Subject: Arc-welding robot with a tilt-and-turn positioner

Hello,

We build welding equipment and sell it through dealers to small steel fabricators. They want a six-axis MIG/MAG robot arm with a two-axis positioner, sold as one set. We expect 200 sets a year. We weld, machine and assemble ourselves, but at that number we can't carry permanent moulds or dies, and we don't make precision gearboxes.

The arm carries 6 kg at the tool face, with its centre within 100 mm of face and axis. It should reach at least 1,250 mm from its upright turning axis to the wrist centre and come back to a point within 0.1 mm. Fixtures are crowded, so nothing near the torch may snag on clamps.

The positioner takes 300 kg level and 150 kg at any tilt, with the load's centre within 100 mm of table face and axis. We need a table of at least 450 mm, its face no higher than 1 m when level, tilting 90° both ways and turning a full turn both ways.

Welding is at 350 A, 60 % duty, with wire on ISO 544 S300 reels of up to 20 kg. Welding source and control cabinet stand apart; the cabinet supplies the drives at 220 V.

The set must stand on 2.4 by 1.2 m of floor with the arm parked, and weigh under 700 kg for our dealers' tail lifts. Users will want to roll the arm to another station and then fix it down again. Everything is held by M14 anchors in a concrete floor, inside a fence, among spatter and grinding dust.

If the control overruns, the large joints must still be stopped mechanically, and a dealer must be able to replace what gets damaged on site.

Regards,
Product management

The designer's answer:

**What 6 kg at full stretch asks**

I start with estimated masses: lower arm 16 kg, elbow with feeder 22, forearm 11, wrist and torch 4. Stretched level, they and the payload give the shoulder 45 kg·m × 9.81 = 441 N m. The elbow joint sees about 141 N m. When the shoulder drive gives its 1,950 N m peak with the arm upright, the foot of the support feels roughly 4 kN m, since the arm's inertia also pushes sideways about 1 m up.

**The shoulder above the table**

Two links do the reaching: a 600 mm lower arm, and a forearm whose wrist centre lies 600 forward and 170 up from the elbow axis. With the shoulder 160 in front of the turning axis, reach is 160 + 600 + 624 = 1,384 mm.

The arm could stand straight on a low trolley, with its shoulder about 715 mm above the floor. With the tool flange facing down, the wrist centre is about 455 mm above the work. For a seam 400 mm above the table's far edge, which lies 830 mm ahead of the shoulder and 892 above the floor, it would be 1,324 mm from the shoulder, and the two links span only 1,224. A 200 mm square column lifts the foot to 770 and the shoulder to 1,235, which brings that distance down to 975 mm.

The trolley is 1,020 by 1,500 mm on four 300 kg castors. Four corner feet are anchored. Four more under the column are wound down hard against them. Most of the column's moment then goes straight to the floor, while the thin frame keeps these four pressed down.

**Two bearings under the work**

A table hung from one tilt gearbox would be open on one side. But 300 kg at 260 mm from the gearbox face puts 765 N m of overturning moment on a single bearing. I use a cradle between two 20 mm cheeks: the tilt reducer locates it at one end, and a ball bearing floats at the other. The idle bearing's housing centres itself on the bearing before it is dowelled, because two seats in a weldment won't line up by themselves.

At the worst tilt, about 70°, 150 kg asks 150 × 9.81 × 0.294 = 433 N m, and table, cradle and table drive about 80 more, against 780 rated. At 300 kg the load alone would ask 865 N m, so that load stays level.

**A wrist with the cable through its middle**

A torch cable outside the forearm bends gently, but it is what catches on clamps. I lead it through the forearm and the wrist. The cable is 20 mm across, the bore at the tool flange 24. That keeps motors out of the wrist: both wrist servos lie in the forearm and drive by belts. The last axis continues through mitre gears and an 18:48 spur pair, so bending the wrist also turns the flange, which the control must correct. The price is a tightly bent, twisting cable that counts as a wearing part.

**Eight drives against their loads**

Ordinary planetary heads with 3 arcminutes of play would let the wrist move 1.2 mm at full reach when the load reverses. I buy cycloidal reducers for the heavy axes and strain-wave units for the wrist. Both have their own output bearings, so the lower arm can hang on one side of the shoulder. All servos run on 220 V and have brakes.

- Turning: 480 N m rated. The stretched arm's 69 kg m², with payload and motor rotor, reaches 258°/s in about 0.65 s at that torque.
- Shoulder: 441 of 780 N m.
- Elbow: 141 of 206 N m.
- Forearm roll: about 20 of 76 N m.
- Wrist bend: about 20 of 22 N m, the tightest margin.
- Flange: 6 × 9.81 × 0.1 = 6 of 15 N m.
- Tilt: about 510 of 780 N m. Table: 150 × 9.81 × 0.1 = 147 of 780 N m when upright.

**Castings, plate and tube without dies**

The arm's links are hollow and carry seats on several sides. Sand casting suits 200 a year and needs only patterns and cores. It asks for draft, mostly 1.5°, and raised faces to mill. Lower arm, elbow, forearm and wrist body are aluminium A356; in iron the lower arm alone would weigh about 42 kg. Base and turret hardly load the drives, so they are ductile iron. Trolley, column, stand and positioner frame are sawn tube and laser-cut S235, welded, with the bearing seats machined afterwards. Covers on the positioner are bent sheet.

**Stops that give way before the castings**

The turning axis meets a 42CrMo4 pin 184 mm from its centre. The drive's 1,200 N m peak puts 6.5 kN there; the 22 mm shank bends at about 33 kN. Two smaller pins stop the elbow, hard polyurethane pads the shoulder, and two posts the tilt. The elbow's pins can be driven out from behind and the pads replaced on site; the turning axis's pin is pushed up from the base's duct, through a 14 mm hole under its seat. A blind seat would leave only pulling or drilling. The small wrist axes and the table rely on the control.

**Bringing 350 A back from a turning table**

Current through the table's bearings would pit them. Laminate therefore insulates the table, and three 16 mm dowels in laminate cups drive it. Two copper-graphite brushes run on its underside: 350 A over 2 × 7.5 cm² is 23 A/cm². A laminate adapter likewise parts the torch from the wrist.

**Leads, building and service**

Cables rise through the hollow turning axis in a 45 mm liner. Motor wires and the welding lead then pass the shoulder in two outside loops. The reel sits on the turret and turns with the arm; the feeder sits on the elbow.

Trolley and column come first, then base and turret as one unit, lower arm, elbow, forearm and wrist. Torch cable and harnesses follow before the shoulder and forearm covers close. The positioner is built separately and set in front. Each cycloidal drive has a grease nipple on the motor side and a drain on the output side.

**Check against the brief**

- 200 a year without permanent moulds or dies, precision gearboxes bought: met, apart from a punching tool for the covers' louvres and two pairs of hardened spur gears that still have to be made. Louvred sheets and gears must come from shops that have the tools.
- Reach 1,250 mm: met, 1,384.
- 6 kg payload: met for holding by the torques above, except at the wrist bend, where it isn't shown. That axis has only about 2 N m left for the torch cable's stiffness, which is to be tested, and for errors in the estimated masses, which are to be weighed. If the sum passes 22 N m, it needs a stronger drive.
- Return within 0.1 mm: missed from changing sides, else to be tested. The turning axis's first gear pair has 0.2 mm of play at a radius of 70 mm. Behind the 32.54:1 reducer that is still 0.12 mm at full reach when the direction of approach changes. The control therefore always brings this axis in from the same side, where the same tooth flanks bear and the play drops out.
- Nothing to snag near the torch: met. The torch cable runs inside the arm. Two short sensor leads on the torch's mount lie up to 30 mm from its axis, where clamps would catch them, so a sewn boot of coated glass cloth, 38 mm in radius, covers them from the torch's flange to its neck. It tapers toward the neck, so that the nozzle meets the table before the boot does. Whether the sprung mount still gives way freely inside it is to be tested.
- 300 kg level, 150 kg tilted: met at the drives, as 300 kg level asks 300 × 9.81 × 0.1 = 294 of the tilt's 780 N m and the tilted load is worked out above; cradle, welds and stand are to be load tested.
- Table 450 mm, face below 1 m: met, 500 and 892.
- Tilt 90° and a full turn, both ways: met, ±90° and ±360°.
- 350 A at 60 %: met at the brushes, which are rated 200 A each and carry 175. The torch cable carries 270 A r.m.s. on 40 mm², 6.8 A/mm²; its heating is to be tested.
- S300 reels to 20 kg: met by the bought hub.
- 220 V: met.
- Floor 2.4 by 1.2 m: met, 2.14 by 1.07.
- Under 700 kg: 610 by estimate, to be weighed.
- Rolling and refixing, M14 anchors: refixing met by 15 mm holes in the corner feet, steadiness in rolling to be tested. The anchors' pull under the 4 kN m above is to be worked out. The front castors swivel 317 mm ahead of the turning axis, outside the corner feet, and their wheels can trail back to 277. Stretched forward with its payload, the arm has 45 + 59 × 0.16 = 54 kg·m ahead of that axis, against the trolley's 36 behind it. The centre of all 388 kg then lies 47 mm ahead, 230 mm short of tipping; castors at 157 mm would leave only 70. Lest the arm fall forward onto someone, a steel saddle from the set's box locks the lower arm upright for rolling. It goes over the shoulder's dog and the turret's block beside it, and bears 141 N m ÷ 0.12 m = 1.2 kN.
- Mechanical stops: fitted on the three large arm joints and the tilt, missed on the table, which no cable crosses; overrun is to be tested. The shoulder's dog reaches 131 mm from its axis and so covers its whole pad, which ends at 130. At 119 mm it would bear on only 15 of the pad's 26 mm and crush it deeply in a full-speed overrun. The table needs trailing stops that allow both full turns; whether these fit between its hub and the brushes is to be checked.
- Damaged stops replaced on site: met for the elbow's pins and the pads; to be tested for the turning axis's pin and the tilt's posts. The pin's grip asks some 45 kN of a jack in the base's duct; whether one fits among the cables there, and whether the duct's 7 mm floor bears it, is to be tested. The posts go right through their cheek, but take up to 30 kN to press out; a screw press that fits there has yet to be found.
- Spatter and grinding dust: missed at two motors and the feeder, else to be tested. The motors for elbow and forearm roll stand open, with plugs that aren't sealed, and so does the feeder. All three need sealed plugs like the large motors'; where these and their cables find room on the smaller frames is to be worked out.

One weakness remains. The positioner stands inside the arm's reach, and the lower arm can meet the table before the shoulder reaches 116° of its 155°. Only the control's forbidden zones prevent that. It is the price of the short floor plan. The shoulder's forward stop must come before the lower arm can touch the bare table at any tilt; that angle, which costs low reach, is to be worked out.

The model that follows doesn't have the saddle for rolling, the table's stops, the sealed plugs for two motors and the feeder, or the shoulder's earlier stop yet. Its release waits for all four.

design.py (build123d, millimetres) builds the pieces and their assembly, and ends with product, the parts list, where each made piece names the folder of its shop programs. Its other words: bodies: what moves as one, the first standing still; joins: how the copies of a body hold; joints: a tree, each at 0 in the pose drawn; couples: gears, screws, belts and cables; order: each copy with the way it comes from, and how far; show: about six seconds of the product at work; stands: false if it is held, hung or bolted down; mounted: what a wall, door or bench holds; carries: the load of its use; yearly: how many are made in a year; spec: the ratings, loads, sizes and flows of such a product; drives: what moves each axis; tools: tool points with their payload; harnesses: wires and cables with their ends, holds and runs, cut to length. Part 1 of 6:

FILE: design.py
"""Six-axis arc-welding robot on a column and trolley, with a two-axis positioner on its stand."""
import math
from bisect import bisect
from functools import cache
from itertools import accumulate
from typing import NamedTuple

from build123d import *


class Holes(NamedTuple):
    """Like holes in one face. way: the side they are cut from; level: the face's place on that axis; spots: on the other two axes."""
    kind: str  # seat (milled bore), drill (through), sink (flat counterbore), tap, ream, dowel (reamed down to the drill's point), way (a blind drilled passage)
    way: str
    level: float
    spots: list
    d: float
    depth: float
    through: bool = False
    lead: float = 0  # lead-in chamfer


class Bend(NamedTuple):
    """A bend in the flat; what lies to the left of start -> end folds."""
    start: tuple
    end: tuple
    angle: float
    radius: float


def polar(radius, angle, at=(0, 0)):
    return at[0] + radius * math.cos(math.radians(angle)), at[1] + radius * math.sin(math.radians(angle))


def ring(circle, count, first=0, at=(0, 0)):
    """Spots on a bolt circle."""
    return [polar(circle / 2, first + 360 * k / count, at) for k in range(count)]


def grid(a, b, at=(0, 0)):
    """Four spots, a by b apart."""
    return [(at[0] + i * a / 2, at[1] + k * b / 2) for i, k in ((-1, -1), (1, -1), (1, 1), (-1, 1))]


def box(a0, a1, b0, b1, radius=0):
    """Corners (a, b, radius) of a rectangle."""
    return [(a0, b0, radius), (a1, b0, radius), (a1, b1, radius), (a0, b1, radius)]


def square(a, b, radius=0):
    return box(-a / 2, a / 2, -b / 2, b / 2, radius)


def bush(bore, outside, z0, z1, chamfer=0):
    return [(bore, z0, chamfer if bore else 0), (outside, z0, chamfer), (outside, z1, chamfer), (bore, z1, chamfer if bore else 0)]


def symmetric(half):
    """The corners of the right half, upward, and then their mirror images."""
    return half + [(-a, b, radius) for a, b, radius in reversed(half) if a]


def turns(corners):
    """For each corner: its point, radius, the directions in and out, and the turn in radians (left is positive)."""
    points = [Vector(c[0], c[1]) for c in corners]
    for k, here in enumerate(points):
        before, after = (here - points[k - 1]).normalized(), (points[(k + 1) % len(points)] - here).normalized()
        yield here, (corners[k][2] if len(corners[k]) > 2 else 0), before, after, math.atan2(before.cross(after).Z, before.dot(after))


def grown(corners, by):
    """Anticlockwise corners, moved outward."""
    return [(*tuple(here + (before + after).normalized().cross(Vector(0, 0, 1)) * by / math.cos(turn / 2))[:2], max(radius + math.copysign(1, turn) * by, 0.5) if radius else 0)
            for here, radius, before, after, turn in turns(corners)]


def zero_mark(way, level, at):
    """One of two holes, on either side of a joint's seam, that take the mastering gauge when they are in line"""
    return Holes("dowel", way, level, [at], 4, 3)


CENTRE = [(0, 0)]
WAYS = {"+X": (1, 0, 0), "-X": (-1, 0, 0), "+Y": (0, 1, 0), "-Y": (0, -1, 0), "+Z": (0, 0, 1), "-Z": (0, 0, -1)}
PITCH = {3: 0.5, 4: 0.7, 5: 0.8, 6: 1, 8: 1.25, 10: 1.5, 12: 1.75, 16: 2, 20: 2.5}
CLEAR = {3: 3.4, 4: 4.5, 5: 5.5, 6: 6.6, 8: 9, 10: 11, 12: 13.5, 16: 17.5}
CAP_HEAD = {3: (5.5, 2.5), 4: (7, 3), 5: (8.5, 4), 6: (10, 5), 8: (13, 6), 10: (16, 8), 12: (18, 10), 16: (24, 14)}  # ISO 4762: head, key
BUTTON_HEAD = {3: (5.7, 1.65, 2), 4: (7.6, 2.2, 2.5), 5: (9.5, 2.75, 3), 6: (10.5, 3.3, 4)}  # ISO 7380: head, height, key
NUT = {5: (8, 4.7), 12: (18, 10.8), 20: (30, 18)}  # ISO 4032: flats, height
WASHER = {4: (4.3, 9, 0.8), 6: (6.4, 12, 1.6), 8: (8.4, 16, 1.6), 10: (10.5, 20, 2), 12: (13, 24, 2.5), 16: (17, 30, 3)}  # ISO 7089: bore, outside, thickness
WIDE_WASHER, CONICAL_WASHER = (8.4, 24, 2), (8.4, 18, 2)  # M8: ISO 7093; DIN 6908, as pressed flat
CLINCH_HOLE = 5.4  # for self-clinching M4 nuts
TAP_RUNOUT = 2  # pitches of drilled hole under a blind thread
DRILL_POINT = 140
DRAFT = 1.5
PLAY, WIDE_PLAY = 0.04, 0.15  # taken off a pilot; off a large one in a weldment
N7, G7, K5, M6 = -0.02, 0.02, 0.005, 0.01  # fits: a bearing's tight seat and its sliding one, a small journal, a dowel; only one ring of a bearing is tight
SHEET = 2
EDGE_BREAK = 0.3  # on every cut edge that a hand meets, before coating; by hand where no program or tumbler reaches

# Axes. The arm faces -y; its left side is +x.
FOOT_Z = 770
TURRET_Z = 275  # above the foot
J2_AT = (-160, 190)  # y, z on the turret
ARM_LENGTH = 600
J4_HEIGHT = 170
FOREARM_LENGTH = 600
J3_POSE, J6_POSE = 3, 45
J1_RANGE, J2_RANGE, J3_RANGE, P1_RANGE = 170, (-42, 155), 80, 90
POSITIONER_AT = (-13, -740, 716)  # where tilt and table axes cross

WORLD = Location()
BASE = Pos(0, 0, FOOT_Z)
TURRET = BASE * Pos(0, 0, TURRET_Z)
ARM = TURRET * Pos(0, *J2_AT)
ELBOW = ARM * Pos(0, 0, ARM_LENGTH) * Rot(J3_POSE, 0, 0)
FOREARM = ELBOW * Pos(0, -FOREARM_LENGTH, J4_HEIGHT)
WRIST = FOREARM * Rot(-J3_POSE, 0, 0)
POSITIONER = Pos(*POSITIONER_AT)

# Trolley, column and stand. Sections: width, height, wall, corner radius.
TUBE, RAIL, COLUMN = (50, 50, 3, 5), (50, 25, 2, 4), (200, 200, 8, 20)
TROLLEY_WIDTH, TROLLEY_LENGTH, TROLLEY_Y = 970, 1450, 360  # between tube centres
DECK_Z, DECK_T, DECK_INSET = 250, 3, 7
FRAME_Z = DECK_Z - DECK_T - TUBE[1] / 2
CROSS_TUBES_Y = (-245, 245, 660)
POST_HEIGHT, POST_SECTION = 170, (40, 60, 2, 4)
POSTS = [(side * (TROLLEY_WIDTH / 2 - 4), TROLLEY_Y + k * (TROLLEY_LENGTH / 2 - 20)) for side in (1, -1) for k in (-1, 0, 1)]
CORNER_PLATE, CORNER_T, CORNER_INSET = box(-105, 105, -105, 165, 10), 8, 90
CORNERS = grid(TROLLEY_WIDTH - 2 * CORNER_INSET, TROLLEY_LENGTH - 2 * CORNER_INSET, (0, TROLLEY_Y))
CORNER_Z = DECK_Z - DECK_T - TUBE[1] - CORNER_T
JACK_AT, CASTOR_AT, CASTOR_BOLTS = (0, 118), (0, -42), (105, 60)  # on a corner plate; the castor stands outside, against tipping, and its wheel swivels clear of the jack
CORNER_HOLES = [Holes("tap", "+Z", CORNER_T, grid(*CASTOR_BOLTS, CASTOR_AT), 8, CORNER_T, True)]
CASTOR_PLATE, CASTOR_T, CASTOR_WHEEL, CASTOR_TREAD, CASTOR_TRAIL, CASTOR_AXLE = (130, 85), 5, 150, 40, 40, 12
JACK_SCREW, JACK_D, JACK_LENGTH, JACK_THREAD, FOOT_STEM = 20, 33, 82, 30, 305
JACK_SLEEVE = [(JACK_SCREW, 0), (JACK_D, 0, 0.5), (JACK_D, JACK_LENGTH, 1), (JACK_SCREW + 2, JACK_LENGTH), (JACK_SCREW + 2, JACK_THREAD), (JACK_SCREW, JACK_THREAD)]
LEVELLING_FOOT = [(0, 0), (120, 0), (120, 8, 1), (60, 8), (34, 22), (JACK_SCREW, 22), (JACK_SCREW, FOOT_STEM, 1), (0, FOOT_STEM)]
FOOT_ANCHORS = Holes("drill", "+Z", 8, ring(90, 2), 15, 8)  # for M14 floor anchors
JACKS = [(x, y + JACK_AT[1] * (1 if y < TROLLEY_Y else -1)) for x, y in CORNERS]
DECK_HOLE, DECK_HOLE_D = (-100, 775), 70
BED, BED_T, BED_BORE, COLUMN_BORE = 440, 20, 308, 150
BED_JACKS, BED_JACK_Z, BED_STEM = grid(360, 340), DECK_Z - DECK_T - BED_T - JACK_LENGTH, 202  # wound down hard against the anchored corners, they take the column's moment to the floor
BED_FOOT = [(0, 0), (80, 0), (80, 8, 1), *LEVELLING_FOOT[3:6], (JACK_SCREW, BED_STEM, 1), (0, BED_STEM)]
COLUMN_FOOT, COLUMN_FOOT_T, COLUMN_BOLTS = 460, 20, [(0, -190), (190, 120), (-190, 120), (0, 190), (-190, -120), (190, -120)]
BED_HOLES = [Holes("tap", "+Z", BED_T, COLUMN_BOLTS, 12, BED_T, True)]
COLUMN_FOOT_HOLES = [Holes("drill", "+Z", COLUMN_FOOT_T, COLUMN_BOLTS, CLEAR[12], COLUMN_FOOT_T), Holes("sink", "+Z", COLUMN_FOOT_T, COLUMN_BOLTS, 20, 12)]
HEAD, HEAD_T, HEAD_BOLTS = 300, 12, grid(250, 250)  # four M12 at 35 kN hold 3700 N m of twist by friction
ROBOT_PLATE, ROBOT_PLATE_T, FOOT_BOLTS = 400, 16, grid(300, 300)
FOOT_DOWELS, FOOT_DOWEL = [(139, 107), (-139, -107)], (10, 26)  # pressed into the robot plate; the base takes one in a sliding fit and the other in a slot
ROBOT_PLATE_HOLES = [Holes(kind, "+Z", ROBOT_PLATE_T, spots, d, ROBOT_PLATE_T, True) for kind, spots, d in (("tap", FOOT_BOLTS, 16), ("tap", HEAD_BOLTS, 12), ("dowel", FOOT_DOWELS, FOOT_DOWEL[0]))]
HEAD_Z = FOOT_Z - ROBOT_PLATE_T - HEAD_T
COLUMN_LENGTH = HEAD_Z - DECK_Z - COLUMN_FOOT_T
STAND_LENGTH, STAND_DEPTH, STAND_Z = 590, 515, 280  # between tube centres
STAND_PAD, STAND_PAD_T, ANCHOR_AT, ANCHOR_D = box(-35, 85, -35, 35, 8), 8, (58, 0), 16  # for M14 floor anchors
STAND_LEG = STAND_Z - TUBE[1] - STAND_PAD_T
STAND_BOLT_X, CRUSH_D = 225, 20
CRUSH_SLEEVE = bush(CLEAR[12], CRUSH_D - 0.3, 0, TUBE[1], 0.5)
STAND_HOLES = [Holes("drill", "+Z", TUBE[1] / 2, [(-STAND_BOLT_X, 0), (STAND_BOLT_X, 0)], CRUSH_D, TUBE[1])]


# Bought drives
class Servo(NamedTuple):
    """AC servo with brake and absolute encoder: flange face at z = 0, shaft toward +z, sockets on the +x side."""
    side: float
    pilot: float
    pilot_height: float
    circle: float
    screw: int
    flange: float
    length: float
    cap: float  # the encoder's share of the length
    shaft: float
    shaft_length: float
    key: float  # DIN 6885; 0 for a flat

    @property
    def tail(self):
        return self.cap - self.length

    @property
    def stator_end(self):
        return round(0.62 * self.tail)

    @property
    def end_holes(self):
        return [Holes("tap", "+Z", self.shaft_length, CENTRE, DRAW_BOLT[0], 16)] if self.side >= 80 else []


class Reducer(NamedTuple):
    """Output face at z = 0, body toward -z. The case has a pilot on each side of its flange."""
    outside: float
    pilot: float
    front: float  # output face to flange
    flange: float
    length: float
    case_bolts: list
    case_screw: int
    output: float
    output_bolts: list
    output_screw: int
    core: float  # the input part's diameter inside the output
    bore: float = 0
    opening: float = 0

    @property
    def back(self):
        return self.front + self.flange

    @property
    def output_holes(self):
        return Holes("tap", "+Z", 0, self.output_bolts, self.output_screw, 2 * self.output_screw)


class Socket(NamedTuple):
    """A heavy-duty bulkhead housing of the B series with its crimp insert. The four differ in size, so that no plug fits another's socket."""
    size: str
    pitch: float  # of its fixing screws
    poles: int
    volts: int
    amps: int
    grams: int

    @property
    def bolts(self):
        return 32, self.pitch

    @property
    def window(self):
        return 36, self.pitch - 17

    @property
    def lock_holes(self):
        return Holes("tap", "+Z", SOCKET_TOP, ring(self.pitch + 1, 2, 90), 5, 12)


SOCKETS = {"Arm motor socket": Socket("24B", 130, 46, 500, 16, 320), "Arm encoder socket": Socket("6B", 70, 24, 250, 10, 160),
           "Positioner motor socket": Socket("16B", 103, 32, 500, 16, 260), "Positioner encoder socket": Socket("10B", 83, 42, 250, 10, 200)}
ARM_SOCKETS, TABLE_SOCKETS = list(SOCKETS.values())[:2], list(SOCKETS.values())[2:]
SERVO_130 = Servo(130, 110, 5, 145, 8, 12, 168, 36, 22, 55, 6)
SERVO_80 = Servo(80, 70, 3, 90, 6, 8, 168, 32, 19, 35, 6)
SERVO_60 = Servo(60, 50, 3, 70, 5, 7, 133, 30, 14, 30, 5)
SERVO_40 = Servo(40, 30, 2.5, 46, 4, 5, 110, 26, 8, 25, 0)
SHAFT_FLAT, KEY_PROUD, KEY_ROOM, SOCKET_HEIGHT = 0.5, {5: 2, 6: 2.5}, 0.3, 6
# The 130 frame has sealed, screw-locked angle sockets that swivel on its side: M23 for power and brake, M17 for the encoder.
ROUND_SOCKETS = {"power": (26, 24), "encoder": (20, 20)}  # diameter; swivel axis to mouth
ROUND_SOCKET_HEIGHT, ROUND_SOCKET_Z = 17, (-115, -150)
RV_50C = Reducer(222, 182, 43, 22, 70, ring(204, 6), 10, 150, ring(120, 8, 22.5), 10, 104, 60)
RV_80N = Reducer(189, 160, 26, 22, 74, ring(174, 12), 8, 140, ring(116, 8, 22.5), 10, 40, opening=30)
RV_25N = Reducer(133, 110, 24, 18, 62, ring(122, 12), 5, 94, ring(72, 6), 8, 34, opening=24)
WAVE_32 = Reducer(132, 110, 19, 14, 48, ring(122, 8, 22.5), 5, 100, ring(70, 8, 22.5), 5, 86, 58)
WAVE_17 = Reducer(74, 58, 13, 10, 27, ring(66, 8, 22.5), 3, 50, ring(36, 6), 4, 20)
WAVE_20 = Reducer(98, 72, 3, 9, 30, [at for at in ring(88, 12) if abs(at[1]) > 1], 4, 62, ring(37, 6), 3, 48, 29)
MOTOR_GAP = 100  # output face of the 80N to its motor's flange
J3_MOTOR_GAP = 104
J1_INPUT_HOLES = Holes("tap", "-Z", -RV_50C.length - 3, ring(90, 6), 5, 10)
J4_INPUT_HOLES = Holes("tap", "-Z", -WAVE_32.length - 4, ring(77, 4), 4, 8)
J6_INPUT_HOLES = Holes("tap", "-Z", -WAVE_20.length - 2, ring(39, 4), 3, 7)
J1_SPIGOT, J4_SPIGOT, J6_SPIGOT, SPIGOT_DEPTH = 70, 64, 33, 3
J5_SHAFT_END, RACE, LIP = 49, 5, 2
RECESS = 3  # by which a link takes a reducer's output
DRAW_BOLT, DRAW_FLOOR = (6, 20), 8  # it holds an input gear on its motor's shaft, through a floor of this thickness
GREASE_WAY, DRAIN_PLUG = 8.2, (10, 10)  # grease goes in on a cycloidal reducer's motor side and leaves through its output

# Hard stops. Each bears the drive's peak and the load's weight without yielding: J1 6.6 kN, J2 19 kN, J3 8.4 kN, P1 17.5 kN.
# In an overrun at full speed the pins of J1 and J3 bend and J2's pads crush, which limits the force on the castings; they are renewed afterwards.
OVERRUN = 1.5  # from the controller's limit to the buffer
STOP_SPIGOT, STOP_GRIP, STOP_DEPTH, STOP_NECK, STOP_D, STOP_COLLAR, STOP_LENGTH = 20, 0.04, 28, 18, 26, 3, 19
STOP_POST = [(0, -STOP_DEPTH), (STOP_SPIGOT + STOP_GRIP, -STOP_DEPTH, 1), (STOP_SPIGOT + STOP_GRIP, 0), (STOP_D - 2, 0), (STOP_D - 2, STOP_COLLAR), (STOP_NECK, STOP_COLLAR), (STOP_NECK, STOP_LENGTH, 1), (0, STOP_LENGTH)]
STOP_BUFFER = bush(STOP_NECK - 0.4, STOP_D, STOP_COLLAR, STOP_LENGTH, 0.5)
# The pins are tempered to a yield of 750 MPa. J1's shank bends at 1330 N m: 33 kN on a lever of 40, with 215 MPa in the turret's dog and 235 on its iron seat.
# It takes the stretched arm's 470 J in 20 degrees, and 700 J (with payload and rotor) in 30, while J1 runs on by 6.
J1_PIN_SPIGOT, J1_PIN_SHANK, J1_PIN_LENGTH, PIN_DEPTH, BUFFER_LENGTH = 25, 22, 54, 50, STOP_LENGTH - STOP_COLLAR
J1_STOP_PIN = [(0, -PIN_DEPTH), (J1_PIN_SPIGOT + STOP_GRIP, -PIN_DEPTH, 1), (J1_PIN_SPIGOT + STOP_GRIP, -3), (J1_PIN_SHANK, 2), (J1_PIN_SHANK, J1_PIN_LENGTH - BUFFER_LENGTH),
               (STOP_NECK, J1_PIN_LENGTH - BUFFER_LENGTH), (STOP_NECK, J1_PIN_LENGTH, 1), (0, J1_PIN_LENGTH)]
# J3's shank bends at 510 N m: 19 kN on a lever of 27, with 140 MPa on its aluminium seat. It takes 115 J (with payload) in 13 degrees.
J3_PIN_SHANK, J3_PIN_LENGTH, J3_PIN_GRIP = 16, 34, 0.025  # the spigot is ground, so that a light grip is enough
J3_STOP_PIN = [(0, -PIN_DEPTH), (STOP_SPIGOT + J3_PIN_GRIP, -PIN_DEPTH, 1), (STOP_SPIGOT + J3_PIN_GRIP, 0), (STOP_D - 2, 0), (STOP_D - 2, 1.5), (J3_PIN_SHANK + 2, 1.5), (J3_PIN_SHANK, 3),
               (J3_PIN_SHANK, J3_PIN_LENGTH, 1), (0, J3_PIN_LENGTH)]
J3_BUFFER = bush(J3_PIN_SHANK - 0.4, STOP_D, J3_PIN_LENGTH - BUFFER_LENGTH, J3_PIN_LENGTH, 0.5)

# Positioner, about the crossing of its axes: x along the tilt axis, the drive at -x
CHEEK_X, CHEEK_T, FRAME_HALF = 267, 20, 213
SHOE_T = 15
FRAME_FLOOR = STAND_Z + SHOE_T - POSITIONER_AT[2]
CHEEK = symmetric([(FRAME_HALF, FRAME_FLOOR, 0), (FRAME_HALF, -140, 300), (176, 146, 128)])
CHEEK_WINDOW = box(-56, 34, -194, -148, 4)
CHEEK_PORT, CHEEK_PORT_D = (0, -330), 56
FACING, FACING_D = 1, 194  # the seats of reducers and housing are faced and bored in the weldment
CHEEK_SEAT = CHEEK_T - FACING
CHEEK_FACE = Holes("seat", "+Z", CHEEK_T, CENTRE, FACING_D, FACING)
CHEEK_HOLES = [Holes("seat", "+Z", CHEEK_SEAT, CENTRE, RV_80N.pilot, CHEEK_SEAT, True, 0.5), Holes("tap", "+Z", CHEEK_SEAT, RV_80N.case_bolts, 8, CHEEK_SEAT, True)]
P1_STOP_R, TILT_LUG, P1_GAUGE = 140, box(-20, 20, -152, -100, 4), [(0, -110)]  # a pin through cheek and stop disc finds P1's zero
P1_STOP_ANGLE = P1_RANGE + OVERRUN + math.degrees(math.asin((TILT_LUG[1][0] + STOP_D / 2) / P1_STOP_R))
P1_STOPS = [polar(P1_STOP_R, side * P1_STOP_ANGLE - 90) for side in (-1, 1)]
IDLE_CHEEK_HOLES = [Holes("ream", "+Z", CHEEK_T, P1_STOPS, STOP_SPIGOT, CHEEK_T, True), Holes("ream", "+Z", CHEEK_T, P1_GAUGE, 8, CHEEK_T, True)]
WALL_T, WALL_TOP, NOTCH_HALF, PAN_Z, PAN_T = 10, -179, 176, -294, 5
WALL = symmetric([(CHEEK_X, FRAME_FLOOR, 0), (CHEEK_X, WALL_TOP, 0), (NOTCH_HALF, WALL_TOP, 45), (NOTCH_HALF, PAN_Z, 45)])
PAN_HOLE, PAN_HOLE_D = (-222, -40), 25
WALL_SOCKETS, RETURN_SOCKET, WALL_EARTH, WELD_SOCKET_D = [(150, -360), (0, -360)], (-150, -360), (75, -322), 24
WALL_HOLES = [Holes("tap", "+Z", WALL_T, [spot for socket, at in zip(TABLE_SOCKETS, WALL_SOCKETS) for spot in grid(*socket.bolts[::-1], at)], 4, WALL_T, True),
              Holes("tap", "+Z", WALL_T, [WALL_EARTH], 5, WALL_T, True)]
SHOE, SHOE_AT = (115, 150), (255, 205)
SHOE_BOLTS = [(side * (SHOE_AT[0] - STAND_BOLT_X), STAND_DEPTH / 2 - SHOE_AT[1]) for side in (-1, 1)]
TILT_FACE = CHEEK_X + CHEEK_SEAT - RV_80N.front
END_DISC_D, END_DISC_T, END_DISC_BORE = 250, 20, 44
CRADLE_HALF = TILT_FACE + RECESS - END_DISC_T
END_DISC_HOLES = [Holes("seat", "+Z", END_DISC_T, CENTRE, RV_80N.output, RECESS, lead=0.5), Holes("drill", "+Z", END_DISC_T - RECESS, RV_80N.output_bolts, CLEAR[10], END_DISC_T - RECESS)]
END_DISC_DRAIN = Holes("tap", "+Z", END_DISC_T - RECESS, CENTRE, DRAIN_PLUG[0], END_DISC_T - RECESS, True)
STOP_DISC_HOLES = END_DISC_HOLES + [Holes("ream", "+Z", END_DISC_T, P1_GAUGE, 8, END_DISC_T, True)]
CRADLE_Z, CRADLE_T, CRADLE_D, CRADLE_WIDTH = 90, 20, 372, 190
RIB_T, RIB_START = 10, 66
RIB = [(RIB_START, 30, 0), (120, -10, 0), (CRADLE_HALF, -10, 0), (CRADLE_HALF, CRADLE_Z, 0), (RIB_START, CRADLE_Z, 0)]
WING_SCREWS = [(113, 55), (221, 55)]
RIB_HOLES = [Holes("tap", "+Z", RIB_T, WING_SCREWS, 5, RIB_T, True)]
BRUSHES, BRUSH_BOLTS, CRADLE_TIES = [(135, -8), (165, 51)], ring(53, 2), [(182, 20), (208, -8)]
CRADLE_FACE, CRADLE_MARK = Holes("seat", "-Z", 0, CENTRE, FACING_D, FACING), zero_mark("+Z", CRADLE_T, (0, 104))
CRADLE_HOLES = [Holes("seat", "-Z", FACING, CENTRE, RV_80N.pilot, CRADLE_T - FACING, True, 0.5), Holes("tap", "-Z", FACING, RV_80N.case_bolts, 8, CRADLE_T - FACING, True),
                Holes("tap", "-Z", 0, [(x + a, y + b) for x, y in BRUSHES for a, b in BRUSH_BOLTS] + CRADLE_TIES, 5, CRADLE_T, True)]
ADAPTER_D, ADAPTER_T, ADAPTER_ROOM = 196, MOTOR_GAP - RV_80N.back, 32
ADAPTER = [(RV_80N.pilot, 0, 0.5), (ADAPTER_D, 0, 1), (ADAPTER_D, ADAPTER_T, 1), (SERVO_130.pilot, ADAPTER_T, 0.5), (SERVO_130.pilot, ADAPTER_ROOM), (RV_80N.pilot, ADAPTER_ROOM)]
ADAPTER_HOLES = [Holes("drill", "+Z", ADAPTER_T, RV_80N.case_bolts, CLEAR[8], ADAPTER_T), Holes("sink", "+Z", ADAPTER_T, RV_80N.case_bolts, 15, 10),
                 Holes("tap", "+Z", ADAPTER_T, ring(SERVO_130.circle, 4, 45), 8, 15), Holes("tap", "+Z", ADAPTER_T, ring(150, 1, 195), 6, ADAPTER_T - ADAPTER_ROOM, True)]
TILT_BEARING, TRUNNION_SHOULDER, TRUNNION_END, TRUNNION_BORE = (60, 95, 18), 22, 48, 42  # 6012
TRUNNION = [(TRUNNION_BORE, 0, 2), (RV_80N.output - WIDE_PLAY, 0, 0.5), (RV_80N.output - WIDE_PLAY, 16, 0.5), (69, 16), (69, TRUNNION_SHOULDER), (TILT_BEARING[0] + 0.02, TRUNNION_SHOULDER),
            (TILT_BEARING[0] + 0.02, TRUNNION_END, 1), (TRUNNION_BORE, TRUNNION_END, 2)]
TRUNNION_HOLES = [Holes("tap", "-Z", 0, RV_80N.output_bolts, 10, 16, True)]
END_FLOAT = 3  # the reducer locates the cradle; the idle bearing finds its place within the weldments' tolerance
# The housing has no pilot: it centres itself on the bearing, is screwed tight there, and is then dowelled to the cheek through its own holes.
HOUSING_FLOAT, HOUSING_DOWELS, HOUSING_DOWEL = 1.5, ring(174, 2, 45), (8, 35)
CHEEK_DOWELS = Holes("ream", "+Z", CHEEK_SEAT, HOUSING_DOWELS, HOUSING_DOWEL[0], CHEEK_SEAT, True)
HOUSING_T, HOUSING_FLOOR = 21, TRUNNION_SHOULDER + TILT_BEARING[2] - RV_80N.front + END_FLOAT
BEARING_HOUSING = [(TILT_BEARING[1] + G7, -7, 1), (RV_80N.pilot - 2 * HOUSING_FLOAT, -7, 0.5), (RV_80N.pilot - 2 * HOUSING_FLOAT, 0), (190, 0, 0.5), (190, HOUSING_T, 1), (87, HOUSING_T, 0.5),
                   (87, HOUSING_FLOOR), (TILT_BEARING[1] + G7, HOUSING_FLOOR)]
HOUSING_HOLES = [Holes("drill", "+Z", HOUSING_T, ring(174, 6), 8 + 2 * HOUSING_FLOAT, HOUSING_T), Holes("ream", "+Z", HOUSING_T, HOUSING_DOWELS, HOUSING_DOWEL[0], HOUSING_T, True)]
TABLE_FACE = CRADLE_Z + FACING + RV_80N.front
TABLE_D, TABLE_T, TABLE_Z, TABLE_CIRCLE = 500, 20, 156, 164
TABLE_BOLTS = ring(TABLE_CIRCLE, 6)
TABLE_DOWELS, TABLE_DOWEL, DOWEL_DEPTH, CUP_D = ring(156, 3, 30), (16, 40), 22, 24  # they drive the table: 8.3 kN each at P2's peak, 46 MPa on their insulating cups
HUB_D, HUB_SPIGOT, INSULATOR_T, INSULATOR_SPIGOT = 190, 60, 5, 80
HUB_T = TABLE_Z - INSULATOR_T - TABLE_FACE
HUB_ROOM, HUB_DRAIN = (60, 22), Holes("tap", "+Y", HUB_D / 2, [(0, 15)], DRAIN_PLUG[0], DRAIN_PLUG[1] + 3)  # the grease rises into the room and leaves at the rim
HUB_GREASE_WAY = HUB_DRAIN._replace(kind="way", d=GREASE_WAY, depth=(HUB_D - HUB_ROOM[0]) / 2 + 1)
TABLE_HUB = [(0, HUB_ROOM[1]), HUB_ROOM, (HUB_ROOM[0], 0), (RV_80N.output, 0), (RV_80N.output, -RECESS, 0.5), (HUB_D, -RECESS, 1), (HUB_D, HUB_T, 1), (HUB_SPIGOT - PLAY, HUB_T),
             (HUB_SPIGOT - PLAY, HUB_T + 4, 0.5), (0, HUB_T + 4)]
TABLE_HUB_HOLES = [Holes("drill", "+Z", HUB_T, RV_80N.output_bolts, CLEAR[10], HUB_T), Holes("sink", "+Z", HUB_T, RV_80N.output_bolts, 18, 11), Holes("tap", "+Z", HUB_T, TABLE_BOLTS, 8, 18),
                   Holes("ream", "+Z", HUB_T, TABLE_DOWELS, TABLE_DOWEL[0], DOWEL_DEPTH, lead=0.5)]
HUB_MARK = zero_mark("+Y", HUB_D / 2, (0, 4))
INSULATOR = [(0, 5), (HUB_SPIGOT, 5), (HUB_SPIGOT, 0, 0.5), (HUB_D, 0, 0.5), (HUB_D, INSULATOR_T, 0.5), (INSULATOR_SPIGOT - 0.1, INSULATOR_T), (INSULATOR_SPIGOT - 0.1, 12, 0.5), (0, 12)]
INSULATOR_HOLES = [Holes("drill", "+Z", INSULATOR_T, TABLE_BOLTS, CLEAR[8], INSULATOR_T), Holes("drill", "+Z", INSULATOR_T, TABLE_DOWELS, TABLE_DOWEL[0] + 0.5, INSULATOR_T)]
TABLE_SINK, TABLE_SINK_D, COLLAR_T = 15, 26, 2  # the screws only hold the table down, with 5 kN each (8 N m): 15 MPa on their collars; plugs keep spatter off their heads
TABLE_HOLES = [Holes("seat", "+Z", TABLE_T, CENTRE, INSULATOR_SPIGOT, TABLE_T, True, 0.5), Holes("drill", "+Z", TABLE_T, TABLE_BOLTS, 12, TABLE_T), Holes("sink", "+Z", TABLE_T, TABLE_BOLTS, TABLE_SINK_D, TABLE_SINK),
               *[Holes("seat", "+Z", TABLE_T, [at], CUP_D, TABLE_T, True, 0.5) for at in TABLE_DOWELS],
               Holes("tap", "+Z", TABLE_T, ring(230, 8, 22.5) + ring(370, 8) + ring(450, 8, 22.5), 10, 12)]
BOLT_SLEEVE = [(8.2, TABLE_SINK - TABLE_T + 0.5), (11.8, TABLE_SINK - TABLE_T + 0.5, 0.3), (11.8, 0), (TABLE_SINK_D - 0.5, 0), (TABLE_SINK_D - 0.5, COLLAR_T, 0.3), (8.2, COLLAR_T)]
# The cups go onto the dowels once the table is screwed down, and are bedded in epoxy: the bond line takes up the errors of the two hole patterns.
CUP_BOND = 0.2
DOWEL_CUP = [(TABLE_DOWEL[0] + PLAY, 0, 0.5), (CUP_D - 2 * CUP_BOND, 0, 0.5), (CUP_D - 2 * CUP_BOND, TABLE_T - 0.5, 0.3), (0, TABLE_T - 0.5), (0, 15), (TABLE_DOWEL[0] + PLAY, 15)]
PLUG_H = TABLE_SINK - COLLAR_T - WIDE_WASHER[2] - 0.5
TABLE_PLUG = [(14, 0), (TABLE_SINK_D + 0.5, 0, 1), (TABLE_SINK_D + 0.5, PLUG_H), (0, PLUG_H), (0, 8), (14, 8)]
# Two copper-graphite brushes of 7.5 cm2 run on the table's faced underside: 18 A/cm2 r.m.s., 23 at 350 A. The lead ends on their fixed terminals.
BRUSH_D, BRUSH_TOP, BRUSH_HEAD, HOLDER_FLOOR = 32, TABLE_Z - CRADLE_Z - CRADLE_T, 22, 8
TERMINAL_D, TERMINAL_END, BUS_BAR, LUG_POST = 16, -30, (24, 4), (8, 17, 65)
# Brush and terminal are tightened on the bench with two spanners, and the spring is slipped over the terminal afterwards.
# The head's flats then lie in a pocket of the holder's floor, which takes the 10 N m of the joint below.
TERMINAL_HEAD, TERMINAL_FLATS, TERMINAL_SEAT, BRUSH_HEXAGON = 22, 17, 3, (13, 5)
TERMINAL_POCKET = square(TERMINAL_HEAD + 1, TERMINAL_FLATS + 0.2, 4.5)
BRUSH_HOLDER = [(TERMINAL_D, TERMINAL_END + 0.2), (21.6, TERMINAL_END + 0.2, 0.5), (21.6, 0), (64, 0), (64, 6, 0.5), (41, 6), (41, BRUSH_TOP - 2, 1), (BRUSH_D, BRUSH_TOP - 2, 0.5), (BRUSH_D, HOLDER_FLOOR), (TERMINAL_D, HOLDER_FLOOR)]
HOLDER_HOLES = [Holes("drill", "+Z", 6, BRUSH_BOLTS, CLEAR[5], 6)]
BRUSH = [(0, HOLDER_FLOOR - 10), (8, HOLDER_FLOOR - 10, 0.5), (8, HOLDER_FLOOR), (9, HOLDER_FLOOR), (9, BRUSH_TOP - BRUSH_HEAD),
         (BRUSH_D - 0.2, BRUSH_TOP - BRUSH_HEAD, 0.5), (BRUSH_D - 0.2, BRUSH_TOP, 0.5), (0, BRUSH_TOP)]
BRUSH_TERMINAL = [(0, TERMINAL_END), (TERMINAL_D - 0.1, TERMINAL_END, 0.5), (TERMINAL_D - 0.1, TERMINAL_SEAT), (TERMINAL_HEAD, TERMINAL_SEAT, 0.3), (TERMINAL_HEAD, HOLDER_FLOOR, 0.3), (0, HOLDER_FLOOR)]
TERMINAL_HOLES = [Holes("tap", "-Z", TERMINAL_END, CENTRE, 8, 15), Holes("tap", "+Z", HOLDER_FLOOR, CENTRE, 8, 12)]
RETURN_LUG_Z = TERMINAL_END - BUS_BAR[1] - LUG_POST[2]
BRUSH_SPRING = {"wire": 2, "outer": 29, "active_coils": 3, "free_length": 36, "fitted_length": BRUSH_TOP - BRUSH_HEAD - HOLDER_FLOOR}
WELD_LUG_T, CURRENT_SCREW = 3.5, (8, 20)  # the palm of a 70 mm2 lug, and its screw

# Orange covers
LOUVRE, LOUVRE_PITCH, LOUVRE_COUNT = (90, 16, 5), 24, 5  # the punch hips their round ends
BRIM_T, BRIM_WIDTH = 3, 24
HOOD_FLOOR, HOOD_DEPTH = -364, 90
HOOD_BRIM = [(a, max(b, HOOD_FLOOR), radius) for a, b, radius in grown(CHEEK, -1)]
HOOD_SCREWS = [(side * a, b) for side in (-1, 1) for a, b in ((201, -354), (201, -216), (193, -72), (161, 70))]
MOTOR_HOOD = symmetric([(1, -204, 0), (88, -204, 4), (122, -142, 4), (122, 112, 75)])
MOTOR_HOOD_DEPTH, MOTOR_HOOD_LOUVRES = 256, -25
MOTOR_HOOD_SCREWS = [(side * a, b) for side in (-1, 1) for a, b in ((134, -135), (134, 25), (40, 124))]
SKIRT_HALF, SKIRT_DEPTH, SKIRT_SEAM = 92, 120, 0.5
SKIRT = symmetric([(58, -162, 4), (SKIRT_HALF, -106, 4), (SKIRT_HALF, CRADLE_Z - 1, 0)])
SKIRT_LOUVRES, TROUGH_TOP = (0, -28), -90
WING = [(-CRADLE_WIDTH / 2, CRADLE_Z - 1, 0), (-CRADLE_WIDTH / 2, -16, 4), (-32, -74, 4), (-SKIRT_SEAM, -74, 0)]
WING_LENGTH = CRADLE_HALF - 1 - SKIRT_HALF

# Base, about the middle of its foot
FOOT, FOOT_T, DRUM_D, DRUM_TOP_D, DRUM_H, BASE_WALL = square(360, 360, 22), 24, 351, 342, TURRET_Z - 3, 7
DUCT, DUCT_WINDOW = box(-130, 130, 0, 268), box(-98, 98, 52, 190, 20)
DUCT_END, DUCT_TOP, DUCT_END_T = DUCT[2][1], 222, 12
J1_FACE, BASE_DECK_T, BASE_BOSS_D, BASE_BOSS_T, BASE_BORE = 180, 10, 170, 19, 94
J1_GREASE_AT, GREASE_RIB, GREASE_RIB_Z = (-62, 0), box(-10, 10, 157, 172, 4), 167  # old grease leaves under the carrier and runs out through a rib of the deck
BASE_DRAIN = Holes("tap", "-X", -173, [(0, GREASE_RIB_Z)], DRAIN_PLUG[0], DRAIN_PLUG[1] + 3)
BASE_GREASE_WAYS = [Holes("sink", "+Z", J1_FACE, [J1_GREASE_AT], 10, J1_FACE - GREASE_RIB_Z + 5), BASE_DRAIN._replace(kind="way", d=GREASE_WAY, depth=J1_GREASE_AT[0] - BASE_DRAIN.level)]
BOX_BOLTS, BASE_EARTH, BASE_TIES = grid(222, 150, (0, 122)), (111, 122), [(40, 135), (0, 140), (-40, 135)]
J1_STOP_AT, J1_STOP_Z, J1_STOP_BOSS = (0, 184), 236, symmetric([(44, 156, 0), (24, 206, 16)])
J1_PIN_SEAT = Holes("seat", "+Z", J1_STOP_Z, [J1_STOP_AT], J1_PIN_SPIGOT, PIN_DEPTH)
J1_PIN_DRIFT = Holes("drill", "+Z", J1_STOP_Z - PIN_DEPTH, [J1_STOP_AT], 14, BASE_WALL + 1)  # open into the duct, to push a bent pin out from below
BASE_MARK = zero_mark("-Y", -DRUM_TOP_D / 2 - 0.3, (0, DRUM_H - 12))
BONDING_HOLES = Holes("tap", "+X", DUCT[1][0] - 0.3, [(228, 48), (244, 48)], 5, BASE_WALL + 2, True)  # outer earth terminals, for straps to column and fence
FOOT_LOCATOR, FOOT_SLOT = Holes("ream", "-Z", 0, FOOT_DOWELS[:1], FOOT_DOWEL[0] + 0.05, 12, lead=1), 3
BASE_HOLES = [Holes("drill", "-Z", 0, FOOT_BOLTS, CLEAR[16], FOOT_T), Holes("sink", "+Z", FOOT_T, FOOT_BOLTS, 32, 2),
              Holes("seat", "+Z", J1_FACE + RECESS, CENTRE, RV_50C.output, RECESS, lead=0.5), Holes("drill", "+Z", J1_FACE, RV_50C.output_bolts, CLEAR[10], BASE_BOSS_T),
              Holes("sink", "-Z", J1_FACE - BASE_BOSS_T, RV_50C.output_bolts, 20, 2), Holes("tap", "+Y", DUCT_END, BOX_BOLTS + [BASE_EARTH], 5, 8),
              J1_PIN_SEAT, J1_PIN_DRIFT, *BASE_GREASE_WAYS, BASE_DRAIN,
              FOOT_LOCATOR, BASE_MARK, BONDING_HOLES,
              Holes("sink", "-Z", J1_FACE - 2 - BASE_DECK_T, BASE_TIES, 14, 1), Holes("tap", "-Z", J1_FACE - 1 - BASE_DECK_T, BASE_TIES, 5, BASE_DECK_T - 1, True)]
BOX_WIDTH, BOX_HEIGHT, BOX_DEPTH, BOX_Z, PANEL_LIP = 252, 192, 115, 124, 22
PANEL_PLAY, BOX_PILLAR = 1, (5, 8, BOX_DEPTH)  # the lip clears the box all round; the panel is screwed to four pillars, which set its gasket's squeeze
PANEL_BOLTS, PANEL_EARTH, EARTH_STUD = [(x, z - BOX_Z) for x, z in BOX_BOLTS], (25, 70), (5, 12)
PANEL_SOCKETS, GASKET = [(80, 0), (10, 0)], (8, 3)
WELD_SOCKET_AT, GAS_INLET_AT = (-14, 74), (34, 60)  # in the box's far side, so that the stiff lead does not tie the panel
PANEL_HOLES = [Holes("drill", "-Z", 0, [spot for socket, at in zip(ARM_SOCKETS, PANEL_SOCKETS) for spot in grid(*socket.bolts, at)], CLINCH_HOLE, SHEET),
               Holes("drill", "-Z", 0, [PANEL_EARTH], EARTH_STUD[0], SHEET)]

# Turret, about J1 at the underside of its disc
DISC_D, DISC_T, DISC_WEB, DISC_RIM = 326, 18, 8, 10
J1_FLANGE = J1_FACE - TURRET_Z + RV_50C.back
GEAR_MODULE, PINION_TEETH, CENTRE_TEETH = 2, 28, 70
J1_MOTOR_AT, J1_MOTOR_Z = (0, GEAR_MODULE * (PINION_TEETH + CENTRE_TEETH) / 2), 37
J1_MOTOR_PAD = [(-66, 34, 0), (0, 32, 0), (66, 34, 0), (66, 146, 0), (54, 159, 0), (0, 162, 0), (-54, 159, 0), (-66, 146, 0)]
GEAR_CASE_D, PINION_CASE_D, CENTRE_BOSS_D, CENTRE_BOSS_Z = 228, 84, 104, 33
CENTRE_BEARING, CENTRE_BEARING_Z, J1_SEAL = (65, 85, 10), 10, (55, 72, 8)
BARREL_X, BARREL_D = (-95, 0, 95), (204, 208, 200)
BARREL_BORE, J2_FACE = 172, -MOTOR_GAP
LOBE_ANGLE, LOBE_SPREAD, LOBE_REACH, LOBE_R, LOBE_FLOOR = -60, 14, 108, 20, 4
NECK = [(10, 36, 146, -108, 78, 2.6, 0), (45, 35, 152, -80, 82, 3, 0), (95, 32, 200, -62, 86, 3.5, 0), (170, 62, 235, -60, 86, 3.5, 0)]  # z, -y, -y, x, x, fullness, parting
NECK_WALL, NECK_WINDOW = 9, box(-12, 62, 66, 150, 14)
# Inside the neck the barrel has a collar round the J2 reducer's flange, which joins the flange's seat to the neck with a full wall
J2_FLANGE, J2_FLANGE_BORE, NECK_ROOF_D = J2_FACE + RV_80N.back, RV_80N.outside + 2, BARREL_D[2] - 10
NECK_COLLAR_D, NECK_COLLAR_TAPER = J2_FLANGE_BORE + 2 * NECK_WALL, 20
NECK_ROOF = [(0, BARREL_X[0]), (NECK_COLLAR_D, BARREL_X[0]), (NECK_COLLAR_D, J2_FLANGE + NECK_WALL), (NECK_ROOF_D, J2_FLANGE + NECK_WALL + NECK_COLLAR_TAPER), (NECK_ROOF_D, BARREL_X[2]), (0, BARREL_X[2])]
DOG_X, ZERO_BLOCK_END, DOG_HALF, DOG_REACH, GAUGE_SCREWS_X = (-122, -97.5), -62, 19, 131, (-108, -85)  # the arm's dog and the turret's block are in line at J2's zero; the dog reaches past its whole pad
ARM_DOG = box(*DOG_X, -DOG_HALF - 0.5, DOG_HALF + 0.5, 2)  # its face, like the block's, is milled for the gauge and its screw
# J2's stop reaches over the seam behind the barrel. Going forward the dog meets it flat; going back, the arm's heel
STOP_PAD, STOP_PAD_R, STOP_PAD_X, J2_STOP_NOSE, J2_STOP_R = (26, 18, 12), 117, -106, -117, (88, 134)
HEEL_ANGLE, HEEL_X = 53, (-135, -97.5)
J2_STOP_FACES = [(180 + J2_RANGE[1] + OVERRUN, DOG_HALF + STOP_PAD[2]), (HEEL_ANGLE + J2_RANGE[0] - OVERRUN, -STOP_PAD[2])]  # the radius that each lies along, and how far beside it
J2_STOP = [polar(beside, angle + 90, polar(radius, angle)) for (angle, beside), radii in zip(J2_STOP_FACES, (J2_STOP_R, J2_STOP_R[::-1])) for radius in radii]
J2_COVER_BOLTS = [polar(92, angle) for angle in (0, 60, 120, 180, 240)]
REEL_POSTS, TURRET_CLAMP_AT, CLAMP_PITCH, J1_INLET = [(122, 22), (122, 74)], (-128, 6), 66, [(70, -14)]
J2_INLET = ring((SERVO_130.side + BARREL_BORE) / 2, 1, LOBE_ANGLE + 90, J2_AT)
NIPPLE_THREAD, NIPPLE_HEAD = [(0, -5.5), (6, -5.5, 0.5)], [(6, 4), (4.5, 6), (4.5, 9), (6.5, 10.5), (4, 14), (0, 14)]  # DIN 71412
TURRET_CLAMP_BOLTS = ring(CLAMP_PITCH, 2, 90, TURRET_CLAMP_AT)
TURRET_SEAT_Z = DISC_T - 1
TURRET_DOG, TURRET_DOG_HALF = box(-188, -150, 1, 20, 2), 16  # y, z
BARREL_FACE = Holes("seat", "-X", J2_STOP_NOSE, [J2_AT], BARREL_D[0] + 4, BARREL_X[0] - J2_STOP_NOSE)
J2_MOTOR_SEAT = Holes("seat", "+X", 0, [J2_AT], SERVO_130.pilot, 20, True)
PINION_POCKET = Holes("seat", "+Z", J1_MOTOR_Z - 6, [J1_MOTOR_AT], 66, 51)

TURRET_HOLES = [Holes("seat", "-Z", J1_FLANGE, CENTRE, RV_50C.pilot, 5.5, lead=0.5), Holes("seat", "-Z", J1_FLANGE + 5.5, CENTRE, 152, CENTRE_BEARING_Z - J1_FLANGE - 5.5),
                Holes("seat", "-Z", CENTRE_BEARING_Z, CENTRE, CENTRE_BEARING[1] + G7, CENTRE_BEARING[2], lead=0.5),
                Holes("seat", "-Z", CENTRE_BEARING_Z + CENTRE_BEARING[2], CENTRE, J1_SEAL[1], J1_SEAL[2], lead=0.5), Holes("seat", "-Z", 28, CENTRE, 60, 9, True),
                Holes("tap", "-Z", J1_FLANGE, RV_50C.case_bolts, 10, 21),
                Holes("seat", "+Z", J1_MOTOR_Z, [J1_MOTOR_AT], SERVO_130.pilot, 6, lead=0.5), PINION_POCKET,
                Holes("tap", "+Z", J1_MOTOR_Z, ring(SERVO_130.circle, 4, 45, J1_MOTOR_AT), 8, 15),
                Holes("sink", "+Z", DISC_T + 5, REEL_POSTS, 28, 6), Holes("tap", "+Z", TURRET_SEAT_Z, REEL_POSTS, 10, TURRET_SEAT_Z, True),
                Holes("sink", "+Z", DISC_T + 5, TURRET_CLAMP_BOLTS + J1_INLET, 14, 6), Holes("tap", "+Z", TURRET_SEAT_Z, TURRET_CLAMP_BOLTS, 5, 10),
                Holes("tap", "+Z", TURRET_SEAT_Z, J1_INLET, 6, TURRET_SEAT_Z - CENTRE_BEARING_Z, True),
                zero_mark("-Y", TURRET_DOG[0][0], (0, 10)), Holes("tap", "-Y", J2_AT[0] - DOG_REACH, [(GAUGE_SCREWS_X[1], J2_AT[1])], 6, 12),
                Holes("seat", "-X", BARREL_X[0], [J2_AT], J2_FLANGE_BORE, J2_FLANGE - BARREL_X[0], lead=1),
                Holes("seat", "-X", J2_FLANGE, [J2_AT], RV_80N.pilot, 32, lead=0.5), Holes("tap", "-X", J2_FLANGE, ring(174, 12, 0, J2_AT), 8, 15),
                Holes("seat", "+X", BARREL_X[2], [J2_AT], BARREL_BORE, BARREL_X[2], lead=0.5), J2_MOTOR_SEAT, Holes("tap", "+X", 0, J2_INLET, 6, J2_MOTOR_SEAT.depth, True),
                Holes("tap", "+X", 0, ring(SERVO_130.circle, 4, LOBE_ANGLE + 45, J2_AT), 8, 15), Holes("tap", "+X", BARREL_X[2], [(J2_AT[0] + a, J2_AT[1] + b) for a, b in J2_COVER_BOLTS], 5, 10)]
J2_COVER = [(0, 99), (54, 96.5), (62, 92), (80, 72)]  # height, radius
COVER_WALL, COVER_SEAT = 4, 8
J2_COVER_HOLES = [Holes("drill", "+Z", COVER_SEAT, J2_COVER_BOLTS, CLEAR[5], COVER_SEAT), Holes("sink", "+Z", J2_COVER[-1][0], J2_COVER_BOLTS, 15, J2_COVER[-1][0] - COVER_SEAT)]
GEAR_Z, GEAR_WIDTH, GEAR_BORE, BACKLASH = J1_FACE - TURRET_Z - J1_INPUT_HOLES.level, 20, 58, 0.05  # backlash in modules
CENTRE_GEAR = [(GEAR_BORE, -SPIGOT_DEPTH, 0.5), (J1_SPIGOT - PLAY, -SPIGOT_DEPTH, 0.5), (J1_SPIGOT - PLAY, 0), (104, 0, 0.5), (104, 8), (GEAR_MODULE * (CENTRE_TEETH + 2), 8), (GEAR_MODULE * (CENTRE_TEETH + 2), 8 + GEAR_WIDTH),
               (70, 8 + GEAR_WIDTH), (70, CENTRE_BEARING_Z - GEAR_Z), (CENTRE_BEARING[0] + 0.02, CENTRE_BEARING_Z - GEAR_Z), (CENTRE_BEARING[0] + 0.02, 41.5, 0.5), (GEAR_BORE, 41.5, 0.5)]
CENTRE_GEAR_HOLES = [Holes("drill", "+Z", 8 + GEAR_WIDTH, J1_INPUT_HOLES.spots, CLEAR[5], 8 + GEAR_WIDTH), Holes("sink", "+Z", 8 + GEAR_WIDTH, J1_INPUT_HOLES.spots, 10, 6)]
PINION_Z, PINION_LENGTH = -15, 44
PINION = [(SERVO_130.shaft + 0.02, 0, 0.5), (GEAR_MODULE * (PINION_TEETH + 2), 0), (GEAR_MODULE * (PINION_TEETH + 2), GEAR_WIDTH + 2), (44, GEAR_WIDTH + 2), (44, PINION_LENGTH, 1), (SERVO_130.shaft + 0.02, PINION_LENGTH, 0.5)]
PINION_HOLES = [Holes("tap", "+X", 22, [(0, 33)], 6, 12, True)]
SLEEVE_BORE, SLEEVE_LENGTH = 49, 134
CABLE_SLEEVE = [(SLEEVE_BORE, -5, 2), (88, -5, 0.5), (88, 0, 0.5), (RV_50C.bore - PLAY, 0), (RV_50C.bore - PLAY, 10, 0.5), (J1_SEAL[0], 10), (J1_SEAL[0], SLEEVE_LENGTH, 1), (SLEEVE_BORE, SLEEVE_LENGTH, 1)]
SLEEVE_HOLES = [Holes("drill", "-Z", -5, ring(76, 4), CLEAR[5], 5)]
SLEEVE_THREADS = Holes("tap", "+Z", 0, SLEEVE_HOLES[0].spots, 5, 10)
LINER_BORE, LINER_COLLAR = 45, 4  # it keeps the cables off the steel, and its mouths are flared
SLEEVE_LINER = [(LINER_BORE, -8, 1), (SLEEVE_BORE + 0.08, -8, 0.5), (SLEEVE_BORE + 0.08, SLEEVE_LENGTH), (J1_SEAL[0], SLEEVE_LENGTH), (J1_SEAL[0], SLEEVE_LENGTH + LINER_COLLAR, 1), (LINER_BORE, SLEEVE_LENGTH + LINER_COLLAR, 3)]

# Reel holder, on the turret
REEL_POST_D, REEL_POST_H, REEL_X, REEL_T, SPINDLE_AT = 25, 92, 94, 6, (214, 158)
REEL_ARM, REEL_FOOT = (0, 250, 80), 42  # from y, to y, height; the foot's width
REEL_TIE = (14, 150)
REEL_ARM_HOLES = [Holes("tap", "-Z", 0, [REEL_TIE], 5, REEL_T, True)]
GUIDE_T, GUIDE_BEND_Y, GUIDE_ANGLE, EYELET_AT, EYELET_D = 6, 425, 22, (530, 280), 25
# The lined conduit runs from the feeder's inlet through the eyelet and 200 on toward the reel, so that the wire turns on R 150 or more.
WIRE_CONDUIT = 12
WIRE_EYELET = [(WIRE_CONDUIT, -13), (EYELET_D, -13, 0.5), (EYELET_D, 0), (34, 0), (34, 4, 1.5), (WIRE_CONDUIT, 4, 1)]
GUIDE_ARM = [(170, 128, 8), (246, 128, 30), (405, 250, 10), (620, 250, 3), (620, 312, 3), (412, 312, 5), (232, 188, 20), (170, 188, 8)]
REEL_SEAT, REEL_WIDTH, REEL_DRIVE_AT = 34, 104, (0, -44.5)  # ISO 544 reel S300: bore 50.5, 103 wide, driving hole 10 at 44.5
REEL_AXLE = [(0, 0), (56, 0, 0.5), (56, 20), (20, 20), (20, 120), (30, 120), (30, 126), (0, 126)]
REEL_HUB = [(56.2, 3), (72, 3, 1), (72, REEL_SEAT), (50, REEL_SEAT), (50, REEL_SEAT + REEL_WIDTH, 2), (38, REEL_SEAT + REEL_WIDTH), (38, 158, 3), (0, 158),
            (0, 126.1), (30.2, 126.1), (30.2, 119.9), (20.1, 119.9), (20.1, 20), (56.2, 20)]
AXLE_THREADS = Holes("tap", "-Z", 0, ring(36, 2), 8, 15)

# Lower arm, about J2
ARM_ROWS = [(-106, -190, -104, -106, 106, 4), (8, -190, -104, -106, 106, 4), (90, -198, -112, -76, 76, 4.5), (170, -208, -133, -56, 56, 5), (280, -214, -144, -47, 47, 5), (420, -210, -142, -47, 47, 5),
            (515, -200, -131, -58, 58, 5), (592, -188, -125, -77, 77, 4), (677, -188, -125, -77, 77, 4)]  # z, x, x, y, y, fullness
ARM_WALL, J3_FACE = 9, -124
HUB_BEVEL = [(202, -100), (216, -100), (216, -125), (202, -119.5)]  # on the hub's lower half, which passes inside the turret's stop
ARM_COLLARS = [(0, J2_FACE + RECESS, BARREL_D[0]), (ARM_LENGTH, J3_FACE + RECESS, 147)]  # z, face, diameter
ARM_POCKETS = [(0, -119, 86, 112, -160, 26), (ARM_LENGTH, -141, 62, 490, -145, 32)]  # z, floor, radius; the same of the throat
ARM_TIES, ARM_PAD_X, ARM_PAD = [(14, 225), (14, 305)], -215, (30, 24)
POCKET_TIE = (0, 74)
INDEX_BLOCK, INDEX_REACH = box(-140, -122, ARM_LENGTH - 8, ARM_LENGTH + 8, 2), 87  # on the front of the head, at J3's seam
HEEL = [(0, 0), polar(J2_STOP_R[1], HEEL_ANGLE), (0, 110), (-28, 96)]  # y, z
# Two pins stand behind the elbow's hub. Lowered, the inner one meets a lug on the arm's head; raised, the outer one meets the arm's rear flank
J3_STOPS, J3_STOP_X, J3_BOSS_D, J3_BOSS_ROOT = [(90, 24), (114, 51)], (-86, -117), 42, (63, 17)
J3_LUG_ANGLE = math.degrees(math.atan2(*J3_STOPS[0][::-1]) + math.asin(STOP_D / 2 / math.hypot(*J3_STOPS[0]))) + J3_RANGE + OVERRUN
J3_LUG_X, J3_LUG_SPAN = J3_STOP_X[0] - J3_PIN_LENGTH + BUFFER_LENGTH - 2, 22
J3_LUG = [(136, -152), (156, -152), (204, -132), (204, J3_LUG_X, 2), (158, J3_LUG_X, 1), (158, -122), (136, -122)]  # diameter, x
ARM_DRAINS = [Holes("tap", "-X", floor, [(0, z)], DRAIN_PLUG[0], face - floor, True) for (z, floor, *_), face in zip(ARM_POCKETS, (J2_FACE, J3_FACE))]
ARM_HOLES = [Holes("seat", "+X", J2_FACE + RECESS, CENTRE, RV_80N.output, RECESS, lead=0.5), Holes("drill", "+X", J2_FACE, RV_80N.output_bolts, CLEAR[10], J2_FACE - ARM_POCKETS[0][1]),
             Holes("sink", "-X", ARM_POCKETS[0][1], RV_80N.output_bolts, 22, 2),
             Holes("seat", "+X", J3_FACE + RECESS, [(0, ARM_LENGTH)], RV_25N.output, RECESS, lead=0.5), Holes("drill", "+X", J3_FACE, ring(72, 6, 0, (0, ARM_LENGTH)), CLEAR[8], J3_FACE - ARM_POCKETS[1][1]),
             Holes("sink", "-X", ARM_POCKETS[1][1], ring(72, 6, 0, (0, ARM_LENGTH)), 18, 2),
             Holes("tap", "-X", ARM_PAD_X, ARM_TIES, 5, 9), *ARM_DRAINS,
             Holes("sink", "-X", ARM_POCKETS[0][1], [POCKET_TIE], 12, 1), Holes("tap", "-X", ARM_POCKETS[0][1] + 1, [POCKET_TIE], 5, 9),
             Holes("tap", "-Y", -DOG_REACH, [(GAUGE_SCREWS_X[0], 0)], 6, 12), zero_mark("+Z", ARM_ROWS[-1][0], (-134, 0))]

# Elbow, about J3
J4_AT, ELBOW_PARTING, J3_MOTOR_X = (0, J4_HEIGHT), -28, J3_FACE + J3_MOTOR_GAP
HUB_RIM, HUB_DS = J3_FACE + RECESS + 2, (147, 152)
STRUT_X = -86
STRUT = [(-52, -45, 0), (30, -30, 0), (122, 36, 12), (122, 60, 8), (98, 86, 4), (-60, 86, 20), (-90, 120, 0), (-205, 120, 0)]  # y, z
STRUT_POCKET, STRUT_WEB = [(-118, 45, 6), (-64, 45, 6), (-52, 72, 6), (-144, 72, 6)], 24
ELBOW_FRONT, ELBOW_BACK, NOSE_Y, NOSE_D = -240, -82, -258, 146
GEAR_HOUSE = [(-148, 52, 14), (ELBOW_BACK + 5, 52, 0), (ELBOW_BACK + 5, 246, 0), (ELBOW_FRONT + 5, 246, 0), (ELBOW_FRONT + 5, 90, 0), (-200, 88, 30)]  # y, z
GEAR_HOUSE_END = [(-84, 40, 0), (54, 40, 26), (62, 110, 60), (71, 150, 60), (71, 250, 74), (-84, 250, 60)]  # x, z
FRONT_PLATE, WING_BOX = box(ELBOW_FRONT - 1, ELBOW_FRONT + 20, 86, 172, 5), box(ELBOW_FRONT - 1, ELBOW_FRONT + 82, 86, 228, 7)
FRONT_PLATE_X, WING_X, WING_WALL = 70, -180, 5
WING_BOLTS, WING_GROOVE = grid(62, 121, (ELBOW_FRONT + 40.5, 157)), (WING_X + 48, 160)
J4_FACE, J4_MOTOR_X, BELT_CASE_T = -263, 108, 14
BELT_CASE = [(0, 0, 66), (137, -30, 12), (137, 30, 12)]  # circles, about J4
J4_MOTOR_WINDOW = box(J4_MOTOR_X - 33, J4_MOTOR_X + 34, -32, 37, 6)
